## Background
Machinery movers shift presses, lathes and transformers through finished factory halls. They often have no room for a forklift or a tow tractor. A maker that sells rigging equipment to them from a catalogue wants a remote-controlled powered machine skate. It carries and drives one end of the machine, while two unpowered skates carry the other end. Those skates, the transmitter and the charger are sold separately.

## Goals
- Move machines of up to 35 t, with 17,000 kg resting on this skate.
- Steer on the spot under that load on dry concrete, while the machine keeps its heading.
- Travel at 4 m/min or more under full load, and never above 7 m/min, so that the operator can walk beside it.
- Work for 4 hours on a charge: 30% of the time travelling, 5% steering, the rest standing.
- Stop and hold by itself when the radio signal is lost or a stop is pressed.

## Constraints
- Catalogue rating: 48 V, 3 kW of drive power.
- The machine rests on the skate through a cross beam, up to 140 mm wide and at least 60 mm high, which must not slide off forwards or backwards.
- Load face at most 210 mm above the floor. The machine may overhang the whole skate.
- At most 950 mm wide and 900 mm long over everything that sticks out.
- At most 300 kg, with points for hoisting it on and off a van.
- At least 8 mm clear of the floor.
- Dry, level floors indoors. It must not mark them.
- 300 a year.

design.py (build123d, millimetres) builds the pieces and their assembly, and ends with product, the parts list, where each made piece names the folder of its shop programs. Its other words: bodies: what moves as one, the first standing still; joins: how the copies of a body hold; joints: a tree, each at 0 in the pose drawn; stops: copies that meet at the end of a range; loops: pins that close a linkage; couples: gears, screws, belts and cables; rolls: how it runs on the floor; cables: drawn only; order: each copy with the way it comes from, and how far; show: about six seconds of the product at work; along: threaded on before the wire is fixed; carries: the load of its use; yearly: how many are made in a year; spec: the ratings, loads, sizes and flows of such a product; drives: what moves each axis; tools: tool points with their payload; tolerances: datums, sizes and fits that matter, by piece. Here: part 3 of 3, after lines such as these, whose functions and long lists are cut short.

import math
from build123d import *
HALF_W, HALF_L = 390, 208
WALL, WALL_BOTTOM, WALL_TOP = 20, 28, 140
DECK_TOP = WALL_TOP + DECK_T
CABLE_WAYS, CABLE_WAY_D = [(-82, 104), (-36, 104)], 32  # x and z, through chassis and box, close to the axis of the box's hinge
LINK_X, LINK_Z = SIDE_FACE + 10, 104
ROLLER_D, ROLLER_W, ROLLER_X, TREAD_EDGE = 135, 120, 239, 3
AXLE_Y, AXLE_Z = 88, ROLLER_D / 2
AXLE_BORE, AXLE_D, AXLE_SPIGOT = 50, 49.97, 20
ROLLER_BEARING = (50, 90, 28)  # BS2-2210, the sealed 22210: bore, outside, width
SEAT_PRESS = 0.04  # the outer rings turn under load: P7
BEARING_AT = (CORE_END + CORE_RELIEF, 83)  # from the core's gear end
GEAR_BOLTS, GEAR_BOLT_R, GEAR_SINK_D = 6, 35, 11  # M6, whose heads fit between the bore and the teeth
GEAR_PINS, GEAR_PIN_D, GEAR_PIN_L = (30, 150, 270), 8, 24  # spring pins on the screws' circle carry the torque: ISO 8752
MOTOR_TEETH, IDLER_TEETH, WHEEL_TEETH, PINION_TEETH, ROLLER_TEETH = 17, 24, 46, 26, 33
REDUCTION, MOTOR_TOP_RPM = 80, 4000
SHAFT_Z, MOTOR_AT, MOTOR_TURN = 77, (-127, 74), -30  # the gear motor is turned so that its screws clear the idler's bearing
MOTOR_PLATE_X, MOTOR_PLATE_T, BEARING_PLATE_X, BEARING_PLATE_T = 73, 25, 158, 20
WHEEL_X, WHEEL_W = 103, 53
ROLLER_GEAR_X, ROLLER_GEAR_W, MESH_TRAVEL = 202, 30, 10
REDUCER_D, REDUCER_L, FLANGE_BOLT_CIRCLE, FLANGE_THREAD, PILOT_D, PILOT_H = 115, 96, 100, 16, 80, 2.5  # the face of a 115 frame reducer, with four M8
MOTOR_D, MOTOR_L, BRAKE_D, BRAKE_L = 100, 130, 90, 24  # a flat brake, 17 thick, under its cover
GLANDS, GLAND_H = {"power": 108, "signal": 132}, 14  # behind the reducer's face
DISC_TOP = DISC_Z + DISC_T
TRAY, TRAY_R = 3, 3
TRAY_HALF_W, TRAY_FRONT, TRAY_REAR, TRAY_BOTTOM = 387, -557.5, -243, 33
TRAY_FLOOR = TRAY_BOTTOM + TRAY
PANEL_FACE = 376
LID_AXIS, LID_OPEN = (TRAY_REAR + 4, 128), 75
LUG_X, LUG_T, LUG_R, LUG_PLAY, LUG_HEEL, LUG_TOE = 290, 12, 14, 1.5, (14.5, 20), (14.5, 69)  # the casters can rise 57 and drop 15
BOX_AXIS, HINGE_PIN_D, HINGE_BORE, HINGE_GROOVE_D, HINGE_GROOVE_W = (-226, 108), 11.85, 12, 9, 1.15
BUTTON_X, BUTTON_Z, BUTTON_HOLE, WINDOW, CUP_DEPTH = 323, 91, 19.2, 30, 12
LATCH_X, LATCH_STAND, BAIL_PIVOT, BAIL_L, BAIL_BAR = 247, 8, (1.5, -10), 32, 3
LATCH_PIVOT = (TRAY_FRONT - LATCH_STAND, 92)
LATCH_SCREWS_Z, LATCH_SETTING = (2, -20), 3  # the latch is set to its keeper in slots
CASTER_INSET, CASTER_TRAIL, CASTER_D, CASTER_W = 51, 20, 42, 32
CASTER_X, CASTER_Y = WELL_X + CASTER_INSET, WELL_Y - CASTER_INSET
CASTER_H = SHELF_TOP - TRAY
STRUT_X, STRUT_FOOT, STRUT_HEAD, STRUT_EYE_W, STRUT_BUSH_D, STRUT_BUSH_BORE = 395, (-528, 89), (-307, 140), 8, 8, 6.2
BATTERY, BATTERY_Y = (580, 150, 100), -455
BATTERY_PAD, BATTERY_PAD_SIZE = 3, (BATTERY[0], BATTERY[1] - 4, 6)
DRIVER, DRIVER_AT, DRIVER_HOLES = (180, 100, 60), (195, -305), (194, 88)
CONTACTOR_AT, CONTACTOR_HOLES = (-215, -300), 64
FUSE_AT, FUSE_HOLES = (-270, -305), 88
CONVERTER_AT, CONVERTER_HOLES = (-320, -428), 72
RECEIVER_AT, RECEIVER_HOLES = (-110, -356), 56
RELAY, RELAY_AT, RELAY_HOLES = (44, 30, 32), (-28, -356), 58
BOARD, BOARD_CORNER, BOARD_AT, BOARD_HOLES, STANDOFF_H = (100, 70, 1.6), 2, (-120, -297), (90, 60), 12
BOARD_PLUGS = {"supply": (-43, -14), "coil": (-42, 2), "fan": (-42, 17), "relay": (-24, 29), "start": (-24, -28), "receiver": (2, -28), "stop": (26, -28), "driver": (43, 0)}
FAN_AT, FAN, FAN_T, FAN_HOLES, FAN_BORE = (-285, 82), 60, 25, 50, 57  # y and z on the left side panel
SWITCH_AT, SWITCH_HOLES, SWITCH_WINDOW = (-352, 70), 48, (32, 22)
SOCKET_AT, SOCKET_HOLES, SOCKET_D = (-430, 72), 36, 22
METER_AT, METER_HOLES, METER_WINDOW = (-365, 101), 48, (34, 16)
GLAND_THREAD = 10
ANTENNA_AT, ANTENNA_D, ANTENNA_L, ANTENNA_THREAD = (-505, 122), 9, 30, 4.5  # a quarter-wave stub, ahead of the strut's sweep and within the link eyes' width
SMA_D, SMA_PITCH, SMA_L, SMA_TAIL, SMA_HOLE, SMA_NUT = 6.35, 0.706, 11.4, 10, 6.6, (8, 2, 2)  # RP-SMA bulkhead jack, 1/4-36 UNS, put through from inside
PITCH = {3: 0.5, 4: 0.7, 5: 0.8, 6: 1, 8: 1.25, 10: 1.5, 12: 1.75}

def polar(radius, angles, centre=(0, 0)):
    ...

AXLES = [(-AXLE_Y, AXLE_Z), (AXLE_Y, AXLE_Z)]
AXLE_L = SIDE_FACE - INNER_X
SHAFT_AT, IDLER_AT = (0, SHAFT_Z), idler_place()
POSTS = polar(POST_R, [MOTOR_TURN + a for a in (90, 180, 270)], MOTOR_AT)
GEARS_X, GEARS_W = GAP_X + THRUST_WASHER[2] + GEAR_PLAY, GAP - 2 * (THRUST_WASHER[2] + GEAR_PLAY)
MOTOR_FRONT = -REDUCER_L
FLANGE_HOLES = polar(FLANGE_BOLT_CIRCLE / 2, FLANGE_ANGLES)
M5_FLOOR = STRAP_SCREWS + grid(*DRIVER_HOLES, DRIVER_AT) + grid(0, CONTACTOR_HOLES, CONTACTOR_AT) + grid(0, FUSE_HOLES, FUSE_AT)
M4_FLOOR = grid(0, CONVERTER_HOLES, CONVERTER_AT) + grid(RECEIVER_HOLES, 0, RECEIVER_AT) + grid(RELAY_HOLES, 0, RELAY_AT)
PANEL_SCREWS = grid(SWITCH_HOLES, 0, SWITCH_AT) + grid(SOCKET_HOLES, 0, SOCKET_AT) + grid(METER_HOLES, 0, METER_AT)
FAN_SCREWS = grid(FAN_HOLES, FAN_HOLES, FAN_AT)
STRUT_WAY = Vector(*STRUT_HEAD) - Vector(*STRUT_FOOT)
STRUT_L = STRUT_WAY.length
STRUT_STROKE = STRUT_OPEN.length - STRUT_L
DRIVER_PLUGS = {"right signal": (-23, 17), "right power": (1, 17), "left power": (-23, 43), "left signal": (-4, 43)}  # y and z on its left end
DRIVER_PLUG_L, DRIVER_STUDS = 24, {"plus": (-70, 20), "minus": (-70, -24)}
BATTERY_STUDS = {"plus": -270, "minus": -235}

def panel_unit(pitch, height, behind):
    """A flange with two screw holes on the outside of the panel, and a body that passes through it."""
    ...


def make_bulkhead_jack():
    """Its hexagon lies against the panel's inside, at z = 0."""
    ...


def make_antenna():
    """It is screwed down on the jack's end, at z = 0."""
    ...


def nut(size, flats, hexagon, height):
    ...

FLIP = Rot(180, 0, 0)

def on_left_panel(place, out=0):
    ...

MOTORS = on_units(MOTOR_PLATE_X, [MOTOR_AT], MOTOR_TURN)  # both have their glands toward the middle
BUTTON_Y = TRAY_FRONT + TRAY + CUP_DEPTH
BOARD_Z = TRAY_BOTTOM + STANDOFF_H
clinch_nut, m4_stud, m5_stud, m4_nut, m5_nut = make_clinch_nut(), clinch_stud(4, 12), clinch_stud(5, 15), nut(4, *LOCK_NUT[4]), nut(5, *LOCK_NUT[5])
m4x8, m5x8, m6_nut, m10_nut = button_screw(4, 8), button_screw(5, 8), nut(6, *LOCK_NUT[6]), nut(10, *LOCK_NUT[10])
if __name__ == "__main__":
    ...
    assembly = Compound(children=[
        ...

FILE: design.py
        on_left_panel(METER_AT) * panel_unit(METER_HOLES, 22, (*METER_WINDOW, 18)),  # Charge meter-1
        *[on_left_panel(at, 3) * m4x8 for at in PANEL_SCREWS],  # Panel screw
        *[on_left_panel(at, -TRAY) * FLIP * clinch_nut for at in FAN_SCREWS + PANEL_SCREWS],  # Panel nut
        on_left_panel(ANTENNA_AT, -TRAY) * make_bulkhead_jack(),  # Bulkhead jack-1
        on_left_panel(ANTENNA_AT) * nut(SMA_D, *SMA_NUT),  # Antenna nut-1
        on_left_panel(ANTENNA_AT, SMA_L - TRAY) * make_antenna(),  # Antenna-1
    ])


# ================================================================ product
def copies(name, count):
    return [f"{name}-{k + 1}" for k in range(count)]


def copy_of(k, *names):
    return [f"{name}-{k}" for name in names]


def made(name, material, finish, **more):
    return {name: {"folder": name.lower().replace(" ", "_"), "material": material, "finish": finish, **more}}


def bought(what, finish, material, grams, **more):
    return {"bought": what, "finish": finish, "material": material, "grams": grams, **more}

def thread(male, size, start, end, pitch=None):
    return {"male": male, "d": size, "pitch": pitch or PITCH[size], "from": start, "to": end}


PLATE, SHEET_STEEL, MILD, GEAR_STEEL, TURNED = "structural steel S355", "steel DC01", "mild steel S235", "case-hardening steel 16MnCr5", "free-cutting steel 11SMnPb30"
YELLOW, BLACK, LIGHT, DARK = "#f5ad0a paint", "#18181a paint", "#d2d3d5 paint", "#404245 paint"
GEAR_MOTOR = "brushless gear motor 48 V 1500 W 3000 rpm, 4000 at most, with Hall encoder, thermistor, 5 N m brake and 80:1 three-stage planetary reducer, 115 frame, 400 N m, with hollow output"
ROLLER_BEARING_NAME, PINION_BEARING_NAME = "sealed spherical roller bearing BS2-2210, 50 x 90 x 28", "sealed spherical roller bearing BS2-2208, 40 x 80 x 28"
TAIL_BEARING_NAME = "needle roller bearing NKIS 25, 25 x 47 x 22"
THRUST_NAME = "needle roller thrust bearing AXK 160200 with two AS washers"
CASTER, LATCH, STRUT, HINGE = "swivel caster 42 x 32 with M10 stem", "stainless draw latch 75 mm", "gas strut 12/4, 120 N, with eyes", "stainless butt hinge 50 x 36"
STOP_BUTTON, START_BUTTON = "stop push button 19 mm, latching, 1 NC, 24 V 3 A", "start push button 19 mm, 1 NO, 24 V 3 A"
MAIN_SWITCH = "main switch, DC circuit breaker 80 V 100 A"
BUTTON_THREAD = [thread(True, 19, [0, 0, 0], [0, 0, -14], 1)]

pieces = {
    **made("Deck", PLATE, YELLOW), **made("Front wall", PLATE, YELLOW), **made("Rear wall", PLATE, YELLOW), **made("Side wall", PLATE, YELLOW),
    **made("Inner wall", PLATE, YELLOW), **made("Doubler", PLATE, YELLOW), **made("Chassis lug", PLATE, YELLOW),
    **made("Link eye", MILD, YELLOW), **made("Lifting link", MILD, YELLOW), **made("Bay cover", SHEET_STEEL, "#38393b paint"), **made("Belly pan", SHEET_STEEL, BLACK),
    **made("Axle", "alloy steel 42CrMo4", "blackened steel"), **made("Axle flag", PLATE, "blackened steel"), **made("Roller core", "steel C45", "steel"),
    **made("Tread", "TPU", "#c98200 plastic"),
    **made("Roller gear", GEAR_STEEL, "steel"),
    **made("Inner sleeve", MILD, "steel"), **made("Bearing sleeve", MILD, "steel"), **made("Race spacer", MILD, "steel"), **made("Outer sleeve", MILD, "steel"),
    **made("Motor plate", PLATE, "blackened steel"), **made("Bearing plate", PLATE, "blackened steel"), **made("Plate post", TURNED, "blackened steel"),
    **made("Countershaft", GEAR_STEEL, "steel"), **made("Counter wheel", GEAR_STEEL, "steel"), **made("Idler", GEAR_STEEL, "steel"), **made("Motor pinion", GEAR_STEEL, "steel"),
    **made("Wheel collar", MILD, "steel"), **made("Wheel spacer", TURNED, "steel"), **made("Shaft washer", TURNED, "blackened steel"),
    **made("Pivot bush", "phosphor bronze", "bronze"), **made("Load disc", PLATE, BLACK), **made("Load stop", PLATE, BLACK), **made("Studded pad", "rubber NBR", "black rubber"),
    **made("Felt ring", "felt", "grey felt"), **made("Pivot pin", PLATE, BLACK), **made("Pivot washer", TURNED, "blackened steel"),
    **made("Tray", MILD, LIGHT), **made("Caster well", MILD, DARK), **made("Right panel", MILD, DARK), **made("Left panel", MILD, DARK),
    **made("Button cup", SHEET_STEEL, DARK), **made("Box lug", PLATE, LIGHT), **made("Hinge pin", "steel C45", "zinc steel"),
    **made("Lid", SHEET_STEEL, YELLOW), **made("Keeper", SHEET_STEEL, YELLOW), **made("Foot spacer", TURNED, "zinc steel"), **made("Head spacer", TURNED, "zinc steel"),
    **made("Battery pad", "rubber EPDM", "black rubber"), **made("Battery strap", MILD, "zinc steel"), **made("Strap pad", "rubber EPDM", "black rubber"), **made("Control board", "FR4", "green"),

    "Front cover screw": {"bought": "ISO7380 M5x8", "finish": "blackened steel"},
    "Rear cover screw": {"bought": "ISO4762 M5x10", "finish": "blackened steel"},
    "Pan screw": {"bought": "ISO4762 M5x10", "finish": "blackened steel"},
    "Flag screw": {"bought": "ISO4762 M10x25", "finish": "blackened steel"},
    "Gear screw, thread lock": {"bought": "ISO4762 M6x45"},
    "Motor screw, thread lock": {"bought": "ISO4762 M8x30"},
    "Post screw, thread lock": {"bought": "ISO4762 M8x90"},
    "Unit screw, thread lock": {"bought": "ISO4762 M12x110"},
    "Unit dowel": {"bought": "ISO2338 10x20"},
    **{name: {"bought": "ISO10642 M8x20"} for name in ("Shaft screw, thread lock", "Pivot screw, thread lock")},
    **{name: {"bought": "ISO7380 M4x8"} for name in ("Latch screw, thread lock", "Hinge screw", "Panel screw")},
    **{name: {"bought": "CLINCH M4"} for name in ("Hinge nut", "Panel nut")},
    "Floor stud": {"bought": "STUD M5x15"},
    "Floor nut": {"bought": "ISO7040 M5"},
    "Module stud": {"bought": "STUD M4x12"},
    "Module nut": {"bought": "ISO10511 M4"},
    "Board screw": {"bought": "ISO4762 M3x6"},
    "Fan screw": {"bought": "ISO4762 M4x30"},
    "Strut foot screw": {"bought": "ISO4762 M6x35", "finish": "stainless steel"},
    "Strut head screw": {"bought": "ISO4762 M6x22", "finish": "stainless steel"},
    "Strut nut": {"bought": "ISO7040 M6"},
    "Caster nut": {"bought": "ISO7040 M10"},
    "Pin clip": {"bought": "DIN6799 9"},
    "Standoff": {"bought": "STANDOFF M3x12"},
    "Circlip": bought("circlip DIN 472 90 x 3", "blackened steel", "spring steel", 30, flexible=True),
    "Nose circlip": bought("circlip DIN 472 80 x 2.5", "blackened steel", "spring steel", 22, flexible=True),
    "Gear pin": bought("slotted spring pin ISO 8752 8 x 24", "blackened steel", "spring steel", 5),
    **{f"{where} bearing {part} ring": bought(what, "steel", "bearing steel 100Cr6", grams) for where, what, weights in (("Roller", ROLLER_BEARING_NAME, (205, 460)), ("Pinion", PINION_BEARING_NAME, (170, 400)))
       for part, grams in zip(("inner", "outer"), weights)},
    "Tail bearing inner ring": bought(TAIL_BEARING_NAME, "steel", "bearing steel 100Cr6", 50),
    "Tail bearing outer ring": bought(TAIL_BEARING_NAME, "steel", "bearing steel 100Cr6", 115),
    "Needle bearing": bought("needle roller bearing NKS 25, 25 x 38 x 20", "steel", "bearing steel 100Cr6", 70),
    "Thrust washer": bought("thrust washer AS 2542, 25 x 42 x 1", "steel", "bearing steel 100Cr6", 7),
    "Motor pinion bearing": bought("needle roller bearing NK 30/20, 30 x 40 x 20", "steel", "bearing steel 100Cr6", 61),
    "Motor pinion washer": bought("thrust washer AS 3047, 30 x 47 x 1", "steel", "bearing steel 100Cr6", 8),
    "Thrust bearing cage": bought(THRUST_NAME, "steel", "bearing steel 100Cr6", 300),
    "Thrust bearing race": bought(THRUST_NAME, "steel", "bearing steel 100Cr6", 90),
    "Reducer case": bought(GEAR_MOTOR, "#9a9da1 paint", "steel", 4600, threads=[thread(False, 8, [x, y, 0], [x, y, -FLANGE_THREAD]) for x, y in FLANGE_HOLES]),
    "Reducer output": bought(GEAR_MOTOR, "steel", "steel", 2000),
    "Motor stator": bought(GEAR_MOTOR, BLACK, "steel", 4300),
    "Motor rotor": bought(GEAR_MOTOR, "steel", "steel", 1700),
    "Motor brake": bought(GEAR_MOTOR, DARK, "steel", 900),
    "Wall grommet": bought("cable grommet 32 x 26 for a 20 mm wall", "black rubber", "rubber", 9),
    "Cable gland": bought("split cable gland M32 with strain relief for two cables", "black plastic", "PA6", 25, threads=[thread(True, CABLE_WAY_D, [0, 0, 0], [0, 0, -GLAND_THREAD], 1.5)]),
    "Gland nut": bought("split lock nut M32 x 1.5", "black plastic", "PA6", 4, threads=[thread(False, CABLE_WAY_D, [0, 0, 0], [0, 0, 5], 1.5)]),
    "Caster stem": bought(CASTER, "blackened steel", "steel", 45, threads=[thread(True, 10, [0, 0, 0], [0, 0, 16])]),
    "Caster fork": bought(CASTER, BLACK, "steel", 90),
    "Caster axle": bought(CASTER, "chrome", "steel", 12),
    "Caster wheel": bought(CASTER, "#5aa2e0 plastic", "PA6", 45),
    "Latch base": bought(LATCH, "stainless steel", "stainless steel 304", 20, threads=[thread(False, 4, [0, LATCH_STAND, z], [0, LATCH_STAND - 5, z]) for z in LATCH_SCREWS_Z]),
    "Latch lever": bought(LATCH, "stainless steel", "stainless steel 304", 14),
    "Latch bail": bought(LATCH, "stainless steel", "stainless steel 304", 14),
    "Hinge tray leaf": bought(HINGE, "stainless steel", "stainless steel 304", 22),
    "Hinge lid leaf": bought(HINGE, "stainless steel", "stainless steel 304", 16),
    "Gas strut tube": bought(STRUT, BLACK, "steel", 100),
    "Gas strut rod": bought(STRUT, "blackened steel", "steel", 45),
    "Battery": bought("lithium battery pack 13S 48 V 60 Ah with BMS protection, thermistor and two strap handles", "#24466e plastic", "ABS", 18000),
    "Motor driver": bought("two-channel brushless motor driver 48 V 2 x 60 A with key input, separately fed brake outputs and RS-485", "aluminium", "aluminium", 1400),
    "Contactor": bought("DC contactor 100 A, coil 12 V 8 W, with mirror contact", "black plastic", "PBT-GF30", 300),
    "Stop relay": bought("force-guided relay module, coil 12 V 1 W, 2 NO and 1 NC for 60 V DC 2 A, with input fuse", "dark grey plastic", "PA6", 60),
    "Fuse": bought("fuse 100 A 80 V in its holder", "black plastic", "PA6-GF30", 90),
    "Converter": bought("DC-DC converter 48 V to 12 V 5 A with input fuse", "aluminium", "aluminium", 140),
    "Receiver": bought("radio receiver 2.4 GHz 5 V with stop relay", "black plastic", "PA6", 30),
    "Antenna": bought("stub antenna 2.4 GHz, 30 mm, with RP-SMA plug", "black plastic", "ABS", 5, threads=[thread(False, SMA_D, [0, 0, 0], [0, 0, -ANTENNA_THREAD], SMA_PITCH)]),
    "Bulkhead jack": bought("RP-SMA bulkhead jack on a coaxial lead", "nickel", "brass", 4, threads=[thread(True, SMA_D, [0, 0, 0], [0, 0, SMA_L], SMA_PITCH)]),
    "Antenna nut": bought("panel nut 1/4-36 UNS", "nickel", "brass", 0.4, threads=[thread(False, SMA_D, [0, 0, 0], [0, 0, SMA_NUT[2]], SMA_PITCH)]),
    "Stop button": bought(STOP_BUTTON, "black plastic", "PA6", 14, threads=BUTTON_THREAD),
    "Stop button cap": bought(STOP_BUTTON, "#f4e600 plastic", "PC", 2),
    "Start button": bought(START_BUTTON, "black plastic", "PA6", 14, threads=BUTTON_THREAD),
    "Start button cap": bought(START_BUTTON, "#f4e600 plastic", "PC", 2),
    "Button nut": bought("panel nut M19 x 1", "nickel", "brass", 3, threads=[thread(False, 19, [0, 0, 0], [0, 0, 3], 1)]),
    "Fan": bought("fan 60 x 25, 12 V 2 W, with finger guard", "black plastic", "PBT-GF30", 60),
    "Main switch": bought(MAIN_SWITCH, "white plastic", "PA6-GF30", 90),
    "Main switch toggle": bought(MAIN_SWITCH, "#1f6fe0 plastic", "PA6", 2),
    "Charge socket": bought("charge socket 54.6 V 15 A with dust flap", "dark grey plastic", "PA6", 25),
    "Charge meter": bought("battery charge meter 48 V", "black plastic", "ABS", 20),
}

# Rollers 1 and 2 are the right front and rear ones, 3 and 4 the left rear and front ones.
HANDS = {1: "right", 2: "left"}
WAY = {1: 1, 2: -1}
ROLLERS = {1: "right drive", 2: "right rear roller", 3: "left drive", 4: "left front roller"}
ROLLER_SIDE = {1: 1, 2: 1, 3: -1, 4: -1}
ROLLER_Y = {1: -AXLE_Y, 2: AXLE_Y, 3: AXLE_Y, 4: -AXLE_Y}
X, Y, Z = [1, 0, 0], [0, 1, 0], [0, 0, 1]
BELOW = [0, 0, -1]


def share(name, k, count):
    """The copies of one roller or drive unit, where each has so many."""
    return copies(name, k * count)[-count:]


def gear_screws(k):
    return share("Gear screw, thread lock", k, GEAR_BOLTS)


def gear_pins(k):
    return share("Gear pin", k, len(GEAR_PINS))


def needles(k):
    """The needle bearings of one plate: 1 and 2 are the motor plates, 3 and 4 the bearing plates."""
    return copy_of(k, "Needle bearing", "Motor pinion bearing")


def thrust_washers(k):
    return copy_of(k, "Thrust washer", "Motor pinion washer")


HINGE_NUTS, PANEL_NUTS = copies("Hinge nut", 8), copies("Panel nut", len(FAN_SCREWS + PANEL_SCREWS))
STUDS, FLOOR_NUTS = [copies(f"Floor {part}", len(M5_FLOOR)) + copies(f"Module {part}", len(M4_FLOOR)) for part in ("stud", "nut")]
bodies = {
    "chassis": [],
    **{name: copy_of(k, "Roller core", "Tread", "Roller gear", "Race spacer", "Circlip", "Roller bearing outer ring") + [f"Roller bearing outer ring-{k + 4}"] + gear_screws(k) + gear_pins(k) for k, name in ROLLERS.items()},
    **{f"{hand} countershaft": copy_of(k, "Countershaft", "Counter wheel", "Wheel collar", "Wheel spacer", "Pinion bearing inner ring", "Tail bearing inner ring", "Shaft washer", "Shaft screw, thread lock") for k, hand in HANDS.items()},
    **{f"{hand} idler": [f"Idler-{k}"] for k, hand in HANDS.items()},
    **{f"{hand} output": copy_of(k, "Reducer output", "Motor pinion") for k, hand in HANDS.items()},
    **{f"{hand} rotor": [f"Motor rotor-{k}"] for k, hand in HANDS.items()},
    "turntable": copy_of(1, "Load disc", "Studded pad", "Felt ring", "Pivot pin", "Pivot washer", "Pivot screw, thread lock") + ["Thrust bearing race-2"] + copies("Load stop", 2),
    **{f"link {k}": [f"Lifting link-{k}"] for k in ROLLERS},
    "box": copy_of(1, "Tray", "Right panel", "Left panel", "Battery pad", "Battery", "Motor driver", "Contactor", "Fuse", "Converter", "Receiver", "Stop relay", "Control board", "Stop button", "Stop button cap",
                   "Start button", "Start button cap", "Fan", "Main switch", "Main switch toggle", "Charge socket", "Charge meter", "Bulkhead jack", "Antenna", "Antenna nut")
    + [copy for k in HANDS for copy in copy_of(k, "Caster well", "Button cup", "Box lug", "Cable gland", "Gland nut", "Caster stem", "Caster nut", "Latch base", "Hinge tray leaf", "Foot spacer", "Strut foot screw", "Strut nut", "Battery strap", "Strap pad", "Button nut")]
    + copies("Latch screw, thread lock", 4) + copies("Hinge screw", 8)[4:] + HINGE_NUTS[4:] + PANEL_NUTS + STUDS + FLOOR_NUTS + copies("Standoff", 4) + copies("Board screw", 4) + copies("Fan screw", 4) + copies("Panel screw", 6),
    "lid": ["Lid-1", "Strut nut-3", "Strut nut-4"] + copies("Hinge screw", 4) + HINGE_NUTS[:4] + [copy for k in HANDS for copy in copy_of(k, "Keeper", "Hinge lid leaf", "Head spacer", "Strut head screw")],
    **{f"{hand} {body}": copy_of(k, *names) for k, hand in HANDS.items() for body, names in (
        ("caster fork", ["Caster fork", "Caster axle"]), ("caster wheel", ["Caster wheel"]), ("latch", ["Latch lever"]), ("bail", ["Latch bail"]), ("strut", ["Gas strut tube"]), ("strut rod", ["Gas strut rod"]))},
}

joins = [
    *[["Deck-1", plate, "weld"] for plate in ["Doubler-1", "Front wall-1", "Rear wall-1"] + copies("Inner wall", 2)],
    *[["Doubler-1", wall, "weld"] for wall in copies("Inner wall", 2)],
    *[[end, wall, "weld"] for end in ("Front wall-1", "Rear wall-1") for wall in copies("Side wall", 2) + copies("Inner wall", 2)],
    *[["Front wall-1", lug, "weld"] for lug in copies("Chassis lug", 4)],
    *[[f"Side wall-{1 + k // 4}", f"Link eye-{k + 1}", "weld"] for k in range(8)],
    # rollers, drive units and turntable
    *[copy_of(k, "Axle", "Axle flag") + ["weld"] for k in ROLLERS],
    *[copy_of(k, "Tread", "Roller core") + ["overmould"] for k in ROLLERS],
    *[[f"Roller core-{k}", f"Roller bearing outer ring-{k + n}", "press"] for k in ROLLERS for n in (0, 4)],
    *[copy_of(k, "Circlip", "Roller core") + ["snap"] for k in ROLLERS],
    *[[f"{hub}-{k}", pin, "press"] for k in ROLLERS for hub in ("Roller core", "Roller gear") for pin in gear_pins(k)],
    *[copy_of(k, "Countershaft", f"{bearing} bearing inner ring") + ["press"] for k in HANDS for bearing in ("Pinion", "Tail")],
    *[copy_of(k, "Motor plate", "Tail bearing outer ring") + ["press"] for k in HANDS],
    *[copy_of(k, "Nose circlip", "Bearing plate") + ["snap"] for k in HANDS],
    *[[f"{plate}-{k}", part, "press"] for k in HANDS for n, plate in enumerate(("Motor plate", "Bearing plate")) for part in needles(k + 2 * n) + [share("Unit dowel", k, 2)[n]]],
    ["Deck-1", "Pivot bush-1", "press"], ["Load disc-1", "Pivot pin-1", "weld"], ["Load disc-1", "Studded pad-1", "glue"], ["Load disc-1", "Felt ring-1", "glue"],
    *[["Load disc-1", stop, "weld"] for stop in copies("Load stop", 2)],
    # stitch welds on the box; the keepers are plug-welded
    *[["Tray-1", piece, "weld"] for piece in ["Right panel-1", "Left panel-1"] + copies("Caster well", 2) + copies("Button cup", 2) + copies("Box lug", 2)],
    ["Right panel-1", "Caster well-1", "weld"], ["Left panel-1", "Caster well-2", "weld"],
    *[["Lid-1", keeper_copy, "weld"] for keeper_copy in copies("Keeper", 2)],
    # self-clinching parts, which the sheet flows into as they are pressed home
    *[[sheet, part, "press"] for sheet, parts in (("Tray-1", copies("Standoff", 4) + STUDS + HINGE_NUTS[4:]), ("Lid-1", HINGE_NUTS[:4]), ("Left panel-1", PANEL_NUTS)) for part in parts],
    # pads, grommets and clips
    ["Tray-1", "Battery pad-1", "glue"], *[copy_of(k, "Battery strap", "Strap pad") + ["glue"] for k in HANDS],
    *[[f"Wall grommet-{k}", "Front wall-1", "snap"] for k in HANDS],
    *[copy_of(k, "Pin clip", "Hinge pin") + ["snap"] for k in HANDS],
]


def both(joint, angle):
    return {f"{hand} {joint}": angle for hand in HANDS.values()}


LATCH_OPEN, BAIL_OPEN = 70, 85
UNLATCHED = {**both("latch", LATCH_OPEN), **both("bail", BAIL_OPEN)}
BOX_RANGE = [way * math.degrees(math.asin((-HALF_L - BOX_AXIS[0]) / math.hypot(*corner)) - math.atan2(*corner)) for way, corner in ((-1, LUG_TOE), (1, LUG_HEEL))]


def hinge(name, on, at, axis, **more):
    return {"name": name, "type": "hinge", "on": on, "moves": name, "at": at, "axis": axis, **more}


joints = [
    *[hinge(name, "chassis", [ROLLER_SIDE[k] * (ROLLER_X + ROLLER_W / 2), ROLLER_Y[k], AXLE_Z], X) for k, name in ROLLERS.items()],
    *[hinge(f"{hand} {shaft}", "chassis", [WAY[k] * x, WAY[k] * y, z], X) for k, hand in HANDS.items() for shaft, x, (y, z) in (
        ("countershaft", WHEEL_X, SHAFT_AT), ("idler", GEARS_X, IDLER_AT), ("output", GEARS_X, MOTOR_AT), ("rotor", MOTOR_PLATE_X + MOTOR_FRONT - MOTOR_L / 2, MOTOR_AT))],
    hinge("turntable", "chassis", [0, 0, DECK_TOP], Z),
    *[hinge(f"link {k}", "chassis", [ROLLER_SIDE[k] * LINK_X, ROLLER_Y[k], LINK_Z], [0, -ROLLER_SIDE[k], 0], slack=True) for k in ROLLERS],
    hinge("box", "chassis", [0, *BOX_AXIS], [-1, 0, 0], range=BOX_RANGE),
    hinge("lid", "box", [0, *LID_AXIS], [-1, 0, 0], range=[0, LID_OPEN], after=UNLATCHED),
    *[joint for k, hand in HANDS.items() for joint in (
        hinge(f"{hand} caster fork", "box", [WAY[k] * CASTER_X, CASTER_Y, CASTER_H], Z),
        hinge(f"{hand} caster wheel", f"{hand} caster fork", [WAY[k] * CASTER_X, CASTER_Y - CASTER_TRAIL, CASTER_D / 2], X),
        hinge(f"{hand} latch", "box", [WAY[k] * LATCH_X, *LATCH_PIVOT], [-1, 0, 0], range=[0, LATCH_OPEN], after={f"{hand} bail": BAIL_OPEN}, holds_by=copy_of(k, "Latch bail", "Keeper")),
        hinge(f"{hand} bail", f"{hand} latch", [WAY[k] * LATCH_X, LATCH_PIVOT[0] + BAIL_PIVOT[0], LATCH_PIVOT[1] + BAIL_PIVOT[1]], X, slack=True),
        hinge(f"{hand} strut", "box", [WAY[k] * STRUT_X, *STRUT_FOOT], X),
        {"name": f"{hand} strut rod", "type": "slide", "on": f"{hand} strut", "moves": f"{hand} strut rod", "at": [WAY[k] * STRUT_X, *STRUT_FOOT], "axis": [0, STRUT_WAY.X / STRUT_L, STRUT_WAY.Y / STRUT_L], "range": [0, STRUT_STROKE]})],
]

couples = [couple for k, hand in HANDS.items() for couple in (
    {"follows": f"{hand} countershaft", "drive": f"{hand} drive", "ratio": -ROLLER_TEETH / PINION_TEETH, "between": [f"Countershaft-{k}", f"Roller gear-{2 * k - 1}"]},
    {"follows": ROLLERS[2 * k], "drive": f"{hand} countershaft", "ratio": -PINION_TEETH / ROLLER_TEETH, "between": [f"Roller gear-{2 * k}", f"Countershaft-{k}"]},
    {"follows": f"{hand} idler", "drive": f"{hand} countershaft", "ratio": -WHEEL_TEETH / IDLER_TEETH, "between": copy_of(k, "Idler", "Counter wheel")},
    {"follows": f"{hand} output", "drive": f"{hand} idler", "ratio": -IDLER_TEETH / MOTOR_TEETH, "between": copy_of(k, "Motor pinion", "Idler")},
    {"follows": f"{hand} rotor", "drive": f"{hand} output", "ratio": REDUCTION, "between": copy_of(k, "Motor rotor", "Reducer output"), "unit": True})]
RATIO = REDUCTION * WHEEL_TEETH / MOTOR_TEETH * ROLLER_TEETH / PINION_TEETH


def put(names, way=None, travel=None):
    step = {"put": [names] if isinstance(names, str) else names}
    return {**step, "from": way, "travel": travel} if way else step


def lead(names, *path):
    return {**put(names), "path": [list(move) for move in path]}


def group(name, *steps):
    return {"group": name, "steps": list(steps)}


def out(way):
    return [way, 0, 0]


def drive_steps(k):
    """A unit is stacked up on its bearing plate, every piece but the dowels along the shafts."""
    hand, inboard, outboard = HANDS[k], out(-WAY[k]), out(WAY[k])
    rings = lambda bearing: copy_of(k, f"{bearing} bearing inner ring", f"{bearing} bearing outer ring")
    return [
        group(f"{hand} motor plate", put(f"Motor plate-{k}"), put(needles(k), outboard, 30), put(rings("Tail"), outboard, 30),
              put(copy_of(k, "Reducer case", "Reducer output", "Motor stator", "Motor rotor", "Motor brake"), inboard, 20), put(share("Motor screw, thread lock", k, 4), outboard, 50)),
        group(f"{hand} drive unit", put(f"Bearing plate-{k}"), put(needles(k + 2), inboard, 30), put(rings("Pinion"), inboard, 50), put(f"Nose circlip-{k}", inboard, 20),
              put(f"Countershaft-{k}", outboard, 130), *[put(f"{name}-{k}", inboard, 100) for name in ("Wheel collar", "Counter wheel", "Wheel spacer")],
              put(thrust_washers(k + 2), inboard, 90), put(f"Idler-{k}", inboard, 110), put(f"Motor pinion-{k}", inboard, 110), put(thrust_washers(k), inboard, 70),
              put(share("Plate post", k, len(POSTS)), inboard, 130), put(f"@{hand} motor plate", inboard, 70), put(share("Post screw, thread lock", k, len(POSTS)), outboard, 160),
              put(f"Shaft washer-{k}", inboard, 20), put(f"Shaft screw, thread lock-{k}", inboard, 40), put(share("Unit dowel", k, 2), Z, 30)),
        put(f"@{hand} drive unit", BELOW, 160), put(share("Unit screw, thread lock", k, 4), BELOW, 140)]


def roller_steps(k):
    way = ROLLER_SIDE[k]
    rings = lambda n: copy_of(n, "Roller bearing inner ring", "Roller bearing outer ring")
    return [
        group(f"roller {k}", put(f"Roller core-{k}"), {**put(f"Tread-{k}"), "in_place": "poured"}, put(gear_pins(k), out(-way), 20), put(f"Roller gear-{k}", out(-way), 20), put(gear_screws(k), out(-way), 50),
              put(rings(k), out(way), 120), put(copy_of(k, "Bearing sleeve", "Race spacer"), out(way), 100), put(rings(k + 4), out(way), 50), put(f"Circlip-{k}", out(way), 20),
              put(f"Inner sleeve-{k}", out(-way), 70), put(f"Outer sleeve-{k}", out(way), 20)),
        lead(f"@roller {k}", (0, math.copysign(MESH_TRAVEL, ROLLER_Y[k]), 0), (0, 0, -160)),
        put(f"@axle {k}", out(way), 240), put(f"Flag screw-{k}", out(way), 50)]


LEFT, FRONT = out(-1), [0, -1, 0]
order = [
    put("Deck-1"), put("Doubler-1", BELOW, 40), put(copies("Inner wall", 2), BELOW, 60), put("Front wall-1", FRONT, 40),
    lead(copies("Side wall", 2), (0, 25, 0), (0, 0, -150)), put("Rear wall-1", Y, 40), put(copies("Chassis lug", 4), FRONT, 30),
    *[step for k in ROLLERS for step in (put(f"Lifting link-{k}", out(ROLLER_SIDE[k]), 50), put([f"Link eye-{2 * k - 1}", f"Link eye-{2 * k}"], out(ROLLER_SIDE[k]), 70))],
    *[group(f"axle {k}", put(f"Axle-{k}"), put(f"Axle flag-{k}", out(ROLLER_SIDE[k]), 20)) for k in ROLLERS],
    put("Pivot bush-1", Z, 30), put(copies("Wall grommet", 2), FRONT, 60),
    group("turntable", put("Load disc-1"), put("Pivot pin-1", BELOW, 40), put(copies("Load stop", 2), Z, 20), put("Felt ring-1", BELOW, 40), put("Studded pad-1", Z, 70)),
    put(["Thrust bearing cage-1"] + copies("Thrust bearing race", 2), Z, 20), put("@turntable", Z, 50), put("Pivot washer-1", BELOW, 140), put("Pivot screw, thread lock-1", BELOW, 160),
    *drive_steps(1), *drive_steps(2),
    *[step for k in ROLLERS for step in roller_steps(k)],
    put("Belly pan-1", BELOW, 80), put(copies("Pan screw", 6), BELOW, 50),
    put(copies("Bay cover", 2), Z, 170), put(copies("Front cover screw", 4) + copies("Rear cover screw", 4), Z, 120),
    *[group(f"strap {k}", put(f"Battery strap-{k}"), put(f"Strap pad-{k}", BELOW, 120)) for k in HANDS],
    group("lid", put("Lid-1"), put(copies("Keeper", 2), FRONT, 20), lead(HINGE_NUTS[:4], (0, -10, 0), (0, 0, -60))),
    group("box", put("Tray-1"), put(copies("Caster well", 2), BELOW, 50), put(["Right panel-1", "Left panel-1"], Z, 130),
          lead(copies("Button cup", 2), (0, 5, 0), (0, 0, 100)), put(copies("Box lug", 2), Y, 20), put(copies("Standoff", 4) + STUDS, BELOW, 30),
          lead(HINGE_NUTS[4:], (0, -10, 0), (0, 0, 40)), lead(PANEL_NUTS, (10, 0, 0), (0, 0, 110)), put(copies("Cable gland", 2), Y, 50), lead(copies("Gland nut", 2), (0, -15, 0), (0, 0, 100)),
          *[put(copy_of(k, "Caster stem", "Caster fork", "Caster axle", "Caster wheel"), BELOW, 70) for k in HANDS], put(copies("Caster nut", 2), Z, 100),
          put(["Stop button-1", "Stop button cap-1"], FRONT, 60), put(["Start button-1", "Start button cap-1"], FRONT, 60), lead(copies("Button nut", 2), (0, 35, 0), (0, 0, 90)),
          put("Fan-1", LEFT, 30), put(copies("Fan screw", 4), LEFT, 50), put(["Main switch-1", "Main switch toggle-1"], LEFT, 70), put(["Charge socket-1", "Charge meter-1"], LEFT, 70),
          put(copies("Panel screw", 6), LEFT, 50), lead("Bulkhead jack-1", (20, 0, 0), (0, 0, 60)), put("Antenna nut-1", LEFT, 30), put("Antenna-1", LEFT, 30),
          *[put(copy_of(k, "Latch base", "Latch lever", "Latch bail"), FRONT, 40) for k in HANDS], lead(copies("Latch screw, thread lock", 4), (0, 15, 0), (0, 0, 100)),
          *[step for k in HANDS for step in (put(f"Foot spacer-{k}", out(WAY[k]), 40), put(copy_of(k, "Gas strut tube", "Gas strut rod"), out(WAY[k]), 40), put(f"Strut foot screw-{k}", out(WAY[k]), 60),
                                             lead(f"Strut nut-{k}", (-WAY[k] * 12, 0, 0), (0, 0, 90)), lead(f"Head spacer-{k}", (-WAY[k] * 9, 0, 0), (0, 0, 40)))],
          put(["Converter-1", "Motor driver-1", "Contactor-1", "Fuse-1", "Receiver-1", "Stop relay-1", "Control board-1", "Battery pad-1"], Z, 130),
          put(copies("Board screw", 4), Z, 130), put("Battery-1", Z, 130), *[put(f"@strap {k}", Z, 130) for k in HANDS], put(FLOOR_NUTS, Z, 130),
          # the bails are swung out while the lid goes on
          {**put("@lid", Z, 60), "aside": {bail: [0, -8, 0] for bail in copies("Latch bail", 2)}}, *[put(copy_of(k, "Hinge tray leaf", "Hinge lid leaf"), Y, 50) for k in HANDS], put(copies("Hinge screw", 8), Y, 50),
          *[step for k in HANDS for step in (lead(f"Strut nut-{k + 2}", (0, 30, 0), (0, 0, -16), (WAY[k] * 40, 0, 0)), put(f"Strut head screw-{k}", out(WAY[k]), 60))]),
    put("@box", FRONT, 60),
    *[step for k in HANDS for step in (put(f"Hinge pin-{k}", out(WAY[k]), 170), put(f"Pin clip-{k}", Z, 80))],
]

# Rails: 48 V, 75 A rated and 98 A for seconds, from the battery through fuse, main switch and contactor to the motor driver (16 mm2);
#   48 V, 2 A, from behind the main switch through the stop relay's two contacts: one to the driver's key input, which precharges and enables it, one to its brake supply, which its bus doesn't feed;
#   12 V, 5 A, from the converter, which hangs behind the main switch, to the control board; 5 V, 0.3 A, from the board's regulator to the receiver.
# Each motor (48 V, 37 A rated, 49 A peak): one channel of the driver, by its power cable (3 x 6 mm2). Its Hall encoder, thermistor and brake (48 V, 0.35 A): the same channel, by its signal cable.
# Coils of contactor (12 V, 0.7 A) and stop relay (12 V, 0.1 A): the board's coil and relay outputs, both in series with the stop button and the receiver's stop contact.
#   When that loop opens, the driver is off the battery and the brakes set, whatever controller and driver do.
# Start button: the board's start input, in series with the contactor's mirror contact and the relay's NC, so that a welded contact bars the next start.
# Fan (12 V, 0.2 A): the board's fan output. Driver commands: RS-485 from the board. Charge socket and meter: the battery's BMS lead.
# Only the 16 mm2 leads, the converter's two and the relay's feed are single cores; the other cables hold all their leads in one sheath.
def cable(d, colour, *points, body="box"):
    return {"d": d, "finish": f"{colour} rubber", "through": [[p[2] if p[2:] else body, list(p[0]), list(p[1])] for p in points]}


def at_plug(name):
    return (BOARD_AT[0] + BOARD_PLUGS[name][0], BOARD_AT[1] + BOARD_PLUGS[name][1], BOARD_Z + BOARD[2])


def at_panel(place, depth, along=0):
    return (depth - PANEL_FACE, place[0] + along, place[1])


def at_floor(place, x, y, height):
    return (place[0] + x, place[1] + y, TRAY_FLOOR + height)


def motor_cable(k, kind, d, colour, beside, inward, *slack):
    """From its gland through a slack bow between the motors and over the front one; it slides in the chassis' grommet, is gripped in the box's gland, and is plugged into the driver.
    inward: how much nearer the middle it leaves the channel, to clear the left motor plate."""
    x, z = CABLE_WAYS[k - 1][0] + beside, CABLE_WAYS[k - 1][1]
    gland, ahead = ((MOTORS[k - 1] * Pos(MOTOR_D / 2 + GLAND_H + more, 0, -GLANDS[kind])).position for more in (0, 1))
    under_doubler, top = polar(MOTOR_D / 2 + 7.5, (45, 90), MOTOR_AT)
    plug = at_floor(DRIVER_AT, -DRIVER[0] / 2 - DRIVER_PLUG_L, *DRIVER_PLUGS[f"{HANDS[k]} {kind}"])
    on_chassis = [(gland, ahead - gland), *slack, ((x + inward, *under_doubler), [-inward / 80, -1, 1]), ((x + inward / 2, *top), [-inward / 100, -1, 0]), ((x, 8 - HALF_L, z), FRONT)]
    return cable(d, colour, *[(*p, "chassis") for p in on_chassis], ((x, TRAY_REAR - TRAY, z), FRONT), (plug, X))


BATTERY_STUD = {pole: at_floor((x, BATTERY_Y), 0, BATTERY[1] / 2 + 6, BATTERY_PAD + 78) for pole, x in BATTERY_STUDS.items()}
BATTERY_END = (-BATTERY[0] / 2, BATTERY_Y)
BUTTON_BACK = BUTTON_Y + 28
cables = [
    cable(9, "red", (BATTERY_STUD["plus"], Y), ((-270, -322, 117), Y), (at_floor(FUSE_AT, 0, 28, 36), BELOW)),
    cable(9, "red", (at_floor(FUSE_AT, -4, -28, 31), LEFT), (at_panel(SWITCH_AT, 18, 10), LEFT)),
    cable(9, "red", (at_panel(SWITCH_AT, 18, -10), X), ((-290, -366, 74), [1, 0, 0.2]), ((-245, -358, 92), [1, 0.45, 0.45]), (at_floor(CONTACTOR_AT, 0, -16, 69), Y)),
    cable(9, "red", (at_floor(CONTACTOR_AT, 4, 12, 69), X), ((-90, -286, 130), X), ((30, -285, 130), X), (at_floor(DRIVER_AT, DRIVER_STUDS["plus"][0] - 4, DRIVER_STUDS["plus"][1], 67), X)),
    cable(9, "black", (BATTERY_STUD["minus"], Y), ((-190, -330, 128), X), ((30, -330, 130), X), (at_floor(DRIVER_AT, DRIVER_STUDS["minus"][0] - 4, DRIVER_STUDS["minus"][1], 67), X)),
    motor_cable(1, "power", 12, "orange", 5.5, 21, ((-10, 31, 26), [-0.3, 0.85, 0.45]), ((-42, 55, 72), [-0.45, -0.25, 0.85]), ((-54, -47, 101), [0, -1, -0.1])),
    motor_cable(1, "signal", 7, "grey", -6.5, 21, ((-46, -17, 19), [0.1, 1, 0.2]), ((-52, 13, 58), [-0.3, -0.15, 0.95]), ((-65, -71, 98), [-0.05, -0.8, 0.6])),
    motor_cable(2, "power", 12, "orange", -5.5, 0, ((33, 46, 36), [-0.1, -1, 0.05]), ((-4, -3, 72), [-0.7, -0.45, 0.6]), ((-40, -55, 101), [-0.05, -1, 0.05])),
    motor_cable(2, "signal", 7, "grey", 6.5, 0, ((58, 48, 39), FRONT), ((15, -4, 72), [-0.7, -0.45, 0.55]), ((-28, -54, 103), FRONT)),
    cable(3, "red", (at_floor(CONTACTOR_AT, 4, -12, 69), X), ((-110, -318, 112), X), (at_floor(RELAY_AT, -14, 7, RELAY[2]), BELOW)),
    cable(4, "black", (at_plug("relay"), Z), ((-122, -288, 86), [0.6, -1, 0]), ((-94, -343, 69), [1, -0.7, -0.55]), (at_floor(RELAY_AT, -RELAY[0] / 2, 7, 24), X)),
    cable(4, "red", (at_floor(RELAY_AT, RELAY[0] / 2, 7, 24), X), (at_floor(DRIVER_AT, -DRIVER[0] / 2, -41, 24), X)),
    cable(3, "red", (at_panel(SWITCH_AT, 18, -10), [1, -0.6, 0.4]), ((-335, -390, 80), FRONT), (at_floor(CONVERTER_AT, -4, 20, 22), BELOW)),
    cable(3, "black", (BATTERY_STUD["minus"], [0, 1, 0.6]), ((-255, -356, 136), LEFT), ((-312, -380, 115), [-0.3, -0.7, -0.7]), (at_floor(CONVERTER_AT, 12, 20, 22), BELOW)),
    cable(5, "black", (at_floor(CONVERTER_AT, 16, 29, 10), Y), ((-278, -369, 44), X), ((-215, -350, 46), [1, 0.3, 0.3]), ((-180, -330, 78), [0.7, 0.7, 0]), (at_plug("supply"), BELOW)),
    cable(4, "black", (at_plug("coil"), Z), (at_floor(CONTACTOR_AT, 23, 5, 40), LEFT)),
    cable(3, "black", (at_plug("fan"), Z), ((-185, -256, 85), LEFT), ((-320, -256, 85), LEFT), (at_panel(FAN_AT, -3), LEFT)),
    cable(4, "black", (at_plug("start"), Z), ((-175, -340, 108), LEFT), ((-215, -348, 143), LEFT), ((-300, -365, 143), [-1, -0.6, 0]), ((-BUTTON_X, -440, 115), [0, -1, -0.4]), ((-BUTTON_X, BUTTON_BACK, BUTTON_Z), FRONT)),
    cable(4, "black", (at_plug("stop"), Z), ((-60, -360, 80), X), ((140, -368, 80), X), ((200, -368, 80), X), ((290, -372, 84), [1, -0.3, 0]), ((BUTTON_X, -430, BUTTON_Z), FRONT), ((BUTTON_X, BUTTON_BACK, BUTTON_Z), FRONT)),
    cable(4, "grey", (at_plug("receiver"), Z), ((-117, -345, 71), FRONT), (at_floor(RECEIVER_AT, -4, -9, 16), BELOW)),
    cable(3, "black", (at_floor(RECEIVER_AT, 12, 0, 16), Z), ((-130, -368, 100), LEFT), ((-215, -370, 103), LEFT), ((-295, -372, 100), LEFT), ((-332, -420, 112), FRONT), ((-335, -478, ANTENNA_AT[1]), FRONT), (at_panel(ANTENNA_AT, TRAY + SMA_TAIL), LEFT)),
    cable(4, "grey", (at_plug("driver"), Z), ((-45, -335, 100), [1, -0.5, 0]), ((40, -350, 100), X), (at_floor(DRIVER_AT, -DRIVER[0] / 2, -41, 54), X)),
    cable(7, "black", (at_panel(SOCKET_AT, 26), X), (at_floor(BATTERY_END, 0, SOCKET_AT[0] - BATTERY_Y, SOCKET_AT[1] - TRAY_FLOOR), X)),
    cable(3, "black", (at_panel(METER_AT, 18), X), ((-335, -385, 98), FRONT), (at_floor(BATTERY_END, 0, 45, 55), X)),
]

product = {
    "name": "Remote-controlled powered machine skate, 35 t class",
    "yearly": 300,
    "pieces": pieces,
    "bodies": bodies,
    "joins": joins,
    "joints": joints,
    "stops": [{"joint": "box", "at": end, "between": ["Box lug-1", "Front wall-1"]} for end in BOX_RANGE]
    + [{"joint": "lid", "at": 0, "between": ["Lid-1", "Right panel-1"]}, {"joint": "lid", "at": LID_OPEN, "between": ["Gas strut rod-1", "Gas strut tube-1"]}],
    "loops": [{"between": [f"{hand} strut rod", "lid"], "at": [WAY[k] * STRUT_X, *STRUT_HEAD], "axis": X} for k, hand in HANDS.items()],
    "couples": couples,
    # 4.77 N m x 274.8 x 0.865 = 1130 N m, which is what skidding round under 17 t on dry concrete takes; the driver limits the peak to 1.33 times that.
    # The reducer then gives 345 and 460 N m. The skate runs 4.6 m/min at rated torque, and 6.2 at most.
    # The motor pinion's flanks bear 1500 MPa for good. They see 800 in travel, 1450 while it steers under full load, and 1750 in a shock of 1.45 times that load.
    "drives": [{"joint": f"{hand} drive", "by": copy_of(k, "Motor stator", "Motor rotor"), "rated": 1130, "peak": 1500, "speed": MOTOR_TOP_RPM * 6 / RATIO, "brake": True} for k, hand in HANDS.items()],
    "rolls": {"along": FRONT, "wheels": [[name, f"Tread-{k}"] for k, name in ROLLERS.items()] + [[f"{hand} caster wheel", f"Caster wheel-{k}"] for k, hand in HANDS.items()]},
    "tools": [{"on": "Load disc-1", "at": [0, 0, DISC_TOP], "payload_kg": 17000}],
    "carries": [{"on": ["Load disc-1"], "newtons": 167000}],
    "cables": cables,
    "order": order,

    "show": [{"move": {"roll": -280}, "seconds": 2.3}, {"move": {"turntable": 90, **both("caster fork", 180)}, "seconds": 1.4}, {"move": {"roll": 0, "turntable": 180}, "seconds": 2.3}],
    "tolerances": {
        "Axle": {"general": "ISO 2768-mK", "features": [{"at": [AXLE_D / 2, 0, AXLE_L / 2], "size": "js7", "ra": 0.8}]},
        "Roller core": {"general": "ISO 2768-mK", "features": [{"at": [0, 0, BEARING_AT[1]], "d": ROLLER_BEARING[1] - SEAT_PRESS, "size": "JS7", "ra": 1.6}]},
        **{name: {"general": "ISO 2768-mK", "features": [{"at": [y, z, WALL / 2], "size": "H7", "position": 0.2} for y, z in AXLES]} for name in ("Inner wall", "Side wall")},
        **{name: {"general": "ISO 2768-mK", "features": [{"at": [*at, 15], "size": "JS7", "position": 0.03} for at in (MOTOR_AT, IDLER_AT)] + [{"at": [*SHAFT_AT, 15], "size": size, "position": 0.03}]}
           for name, size in (("Motor plate", "JS7"), ("Bearing plate", "H7"))}},
    # The watts are the motors' rating. The hours are those of rigging work, 30% travel at 1.1 kW and 5% steering at 3.6 kW; unbroken travel under load lasts 2.3.
    "spec": {"grams": 240000, "volts": 48, "watts": 3000, "run_hours": 4,
             "loads": [{"on": wheel, "newtons": 400, "way": [0, 0.4, 0.9]} for wheel in copies("Caster wheel", 2)]},
}
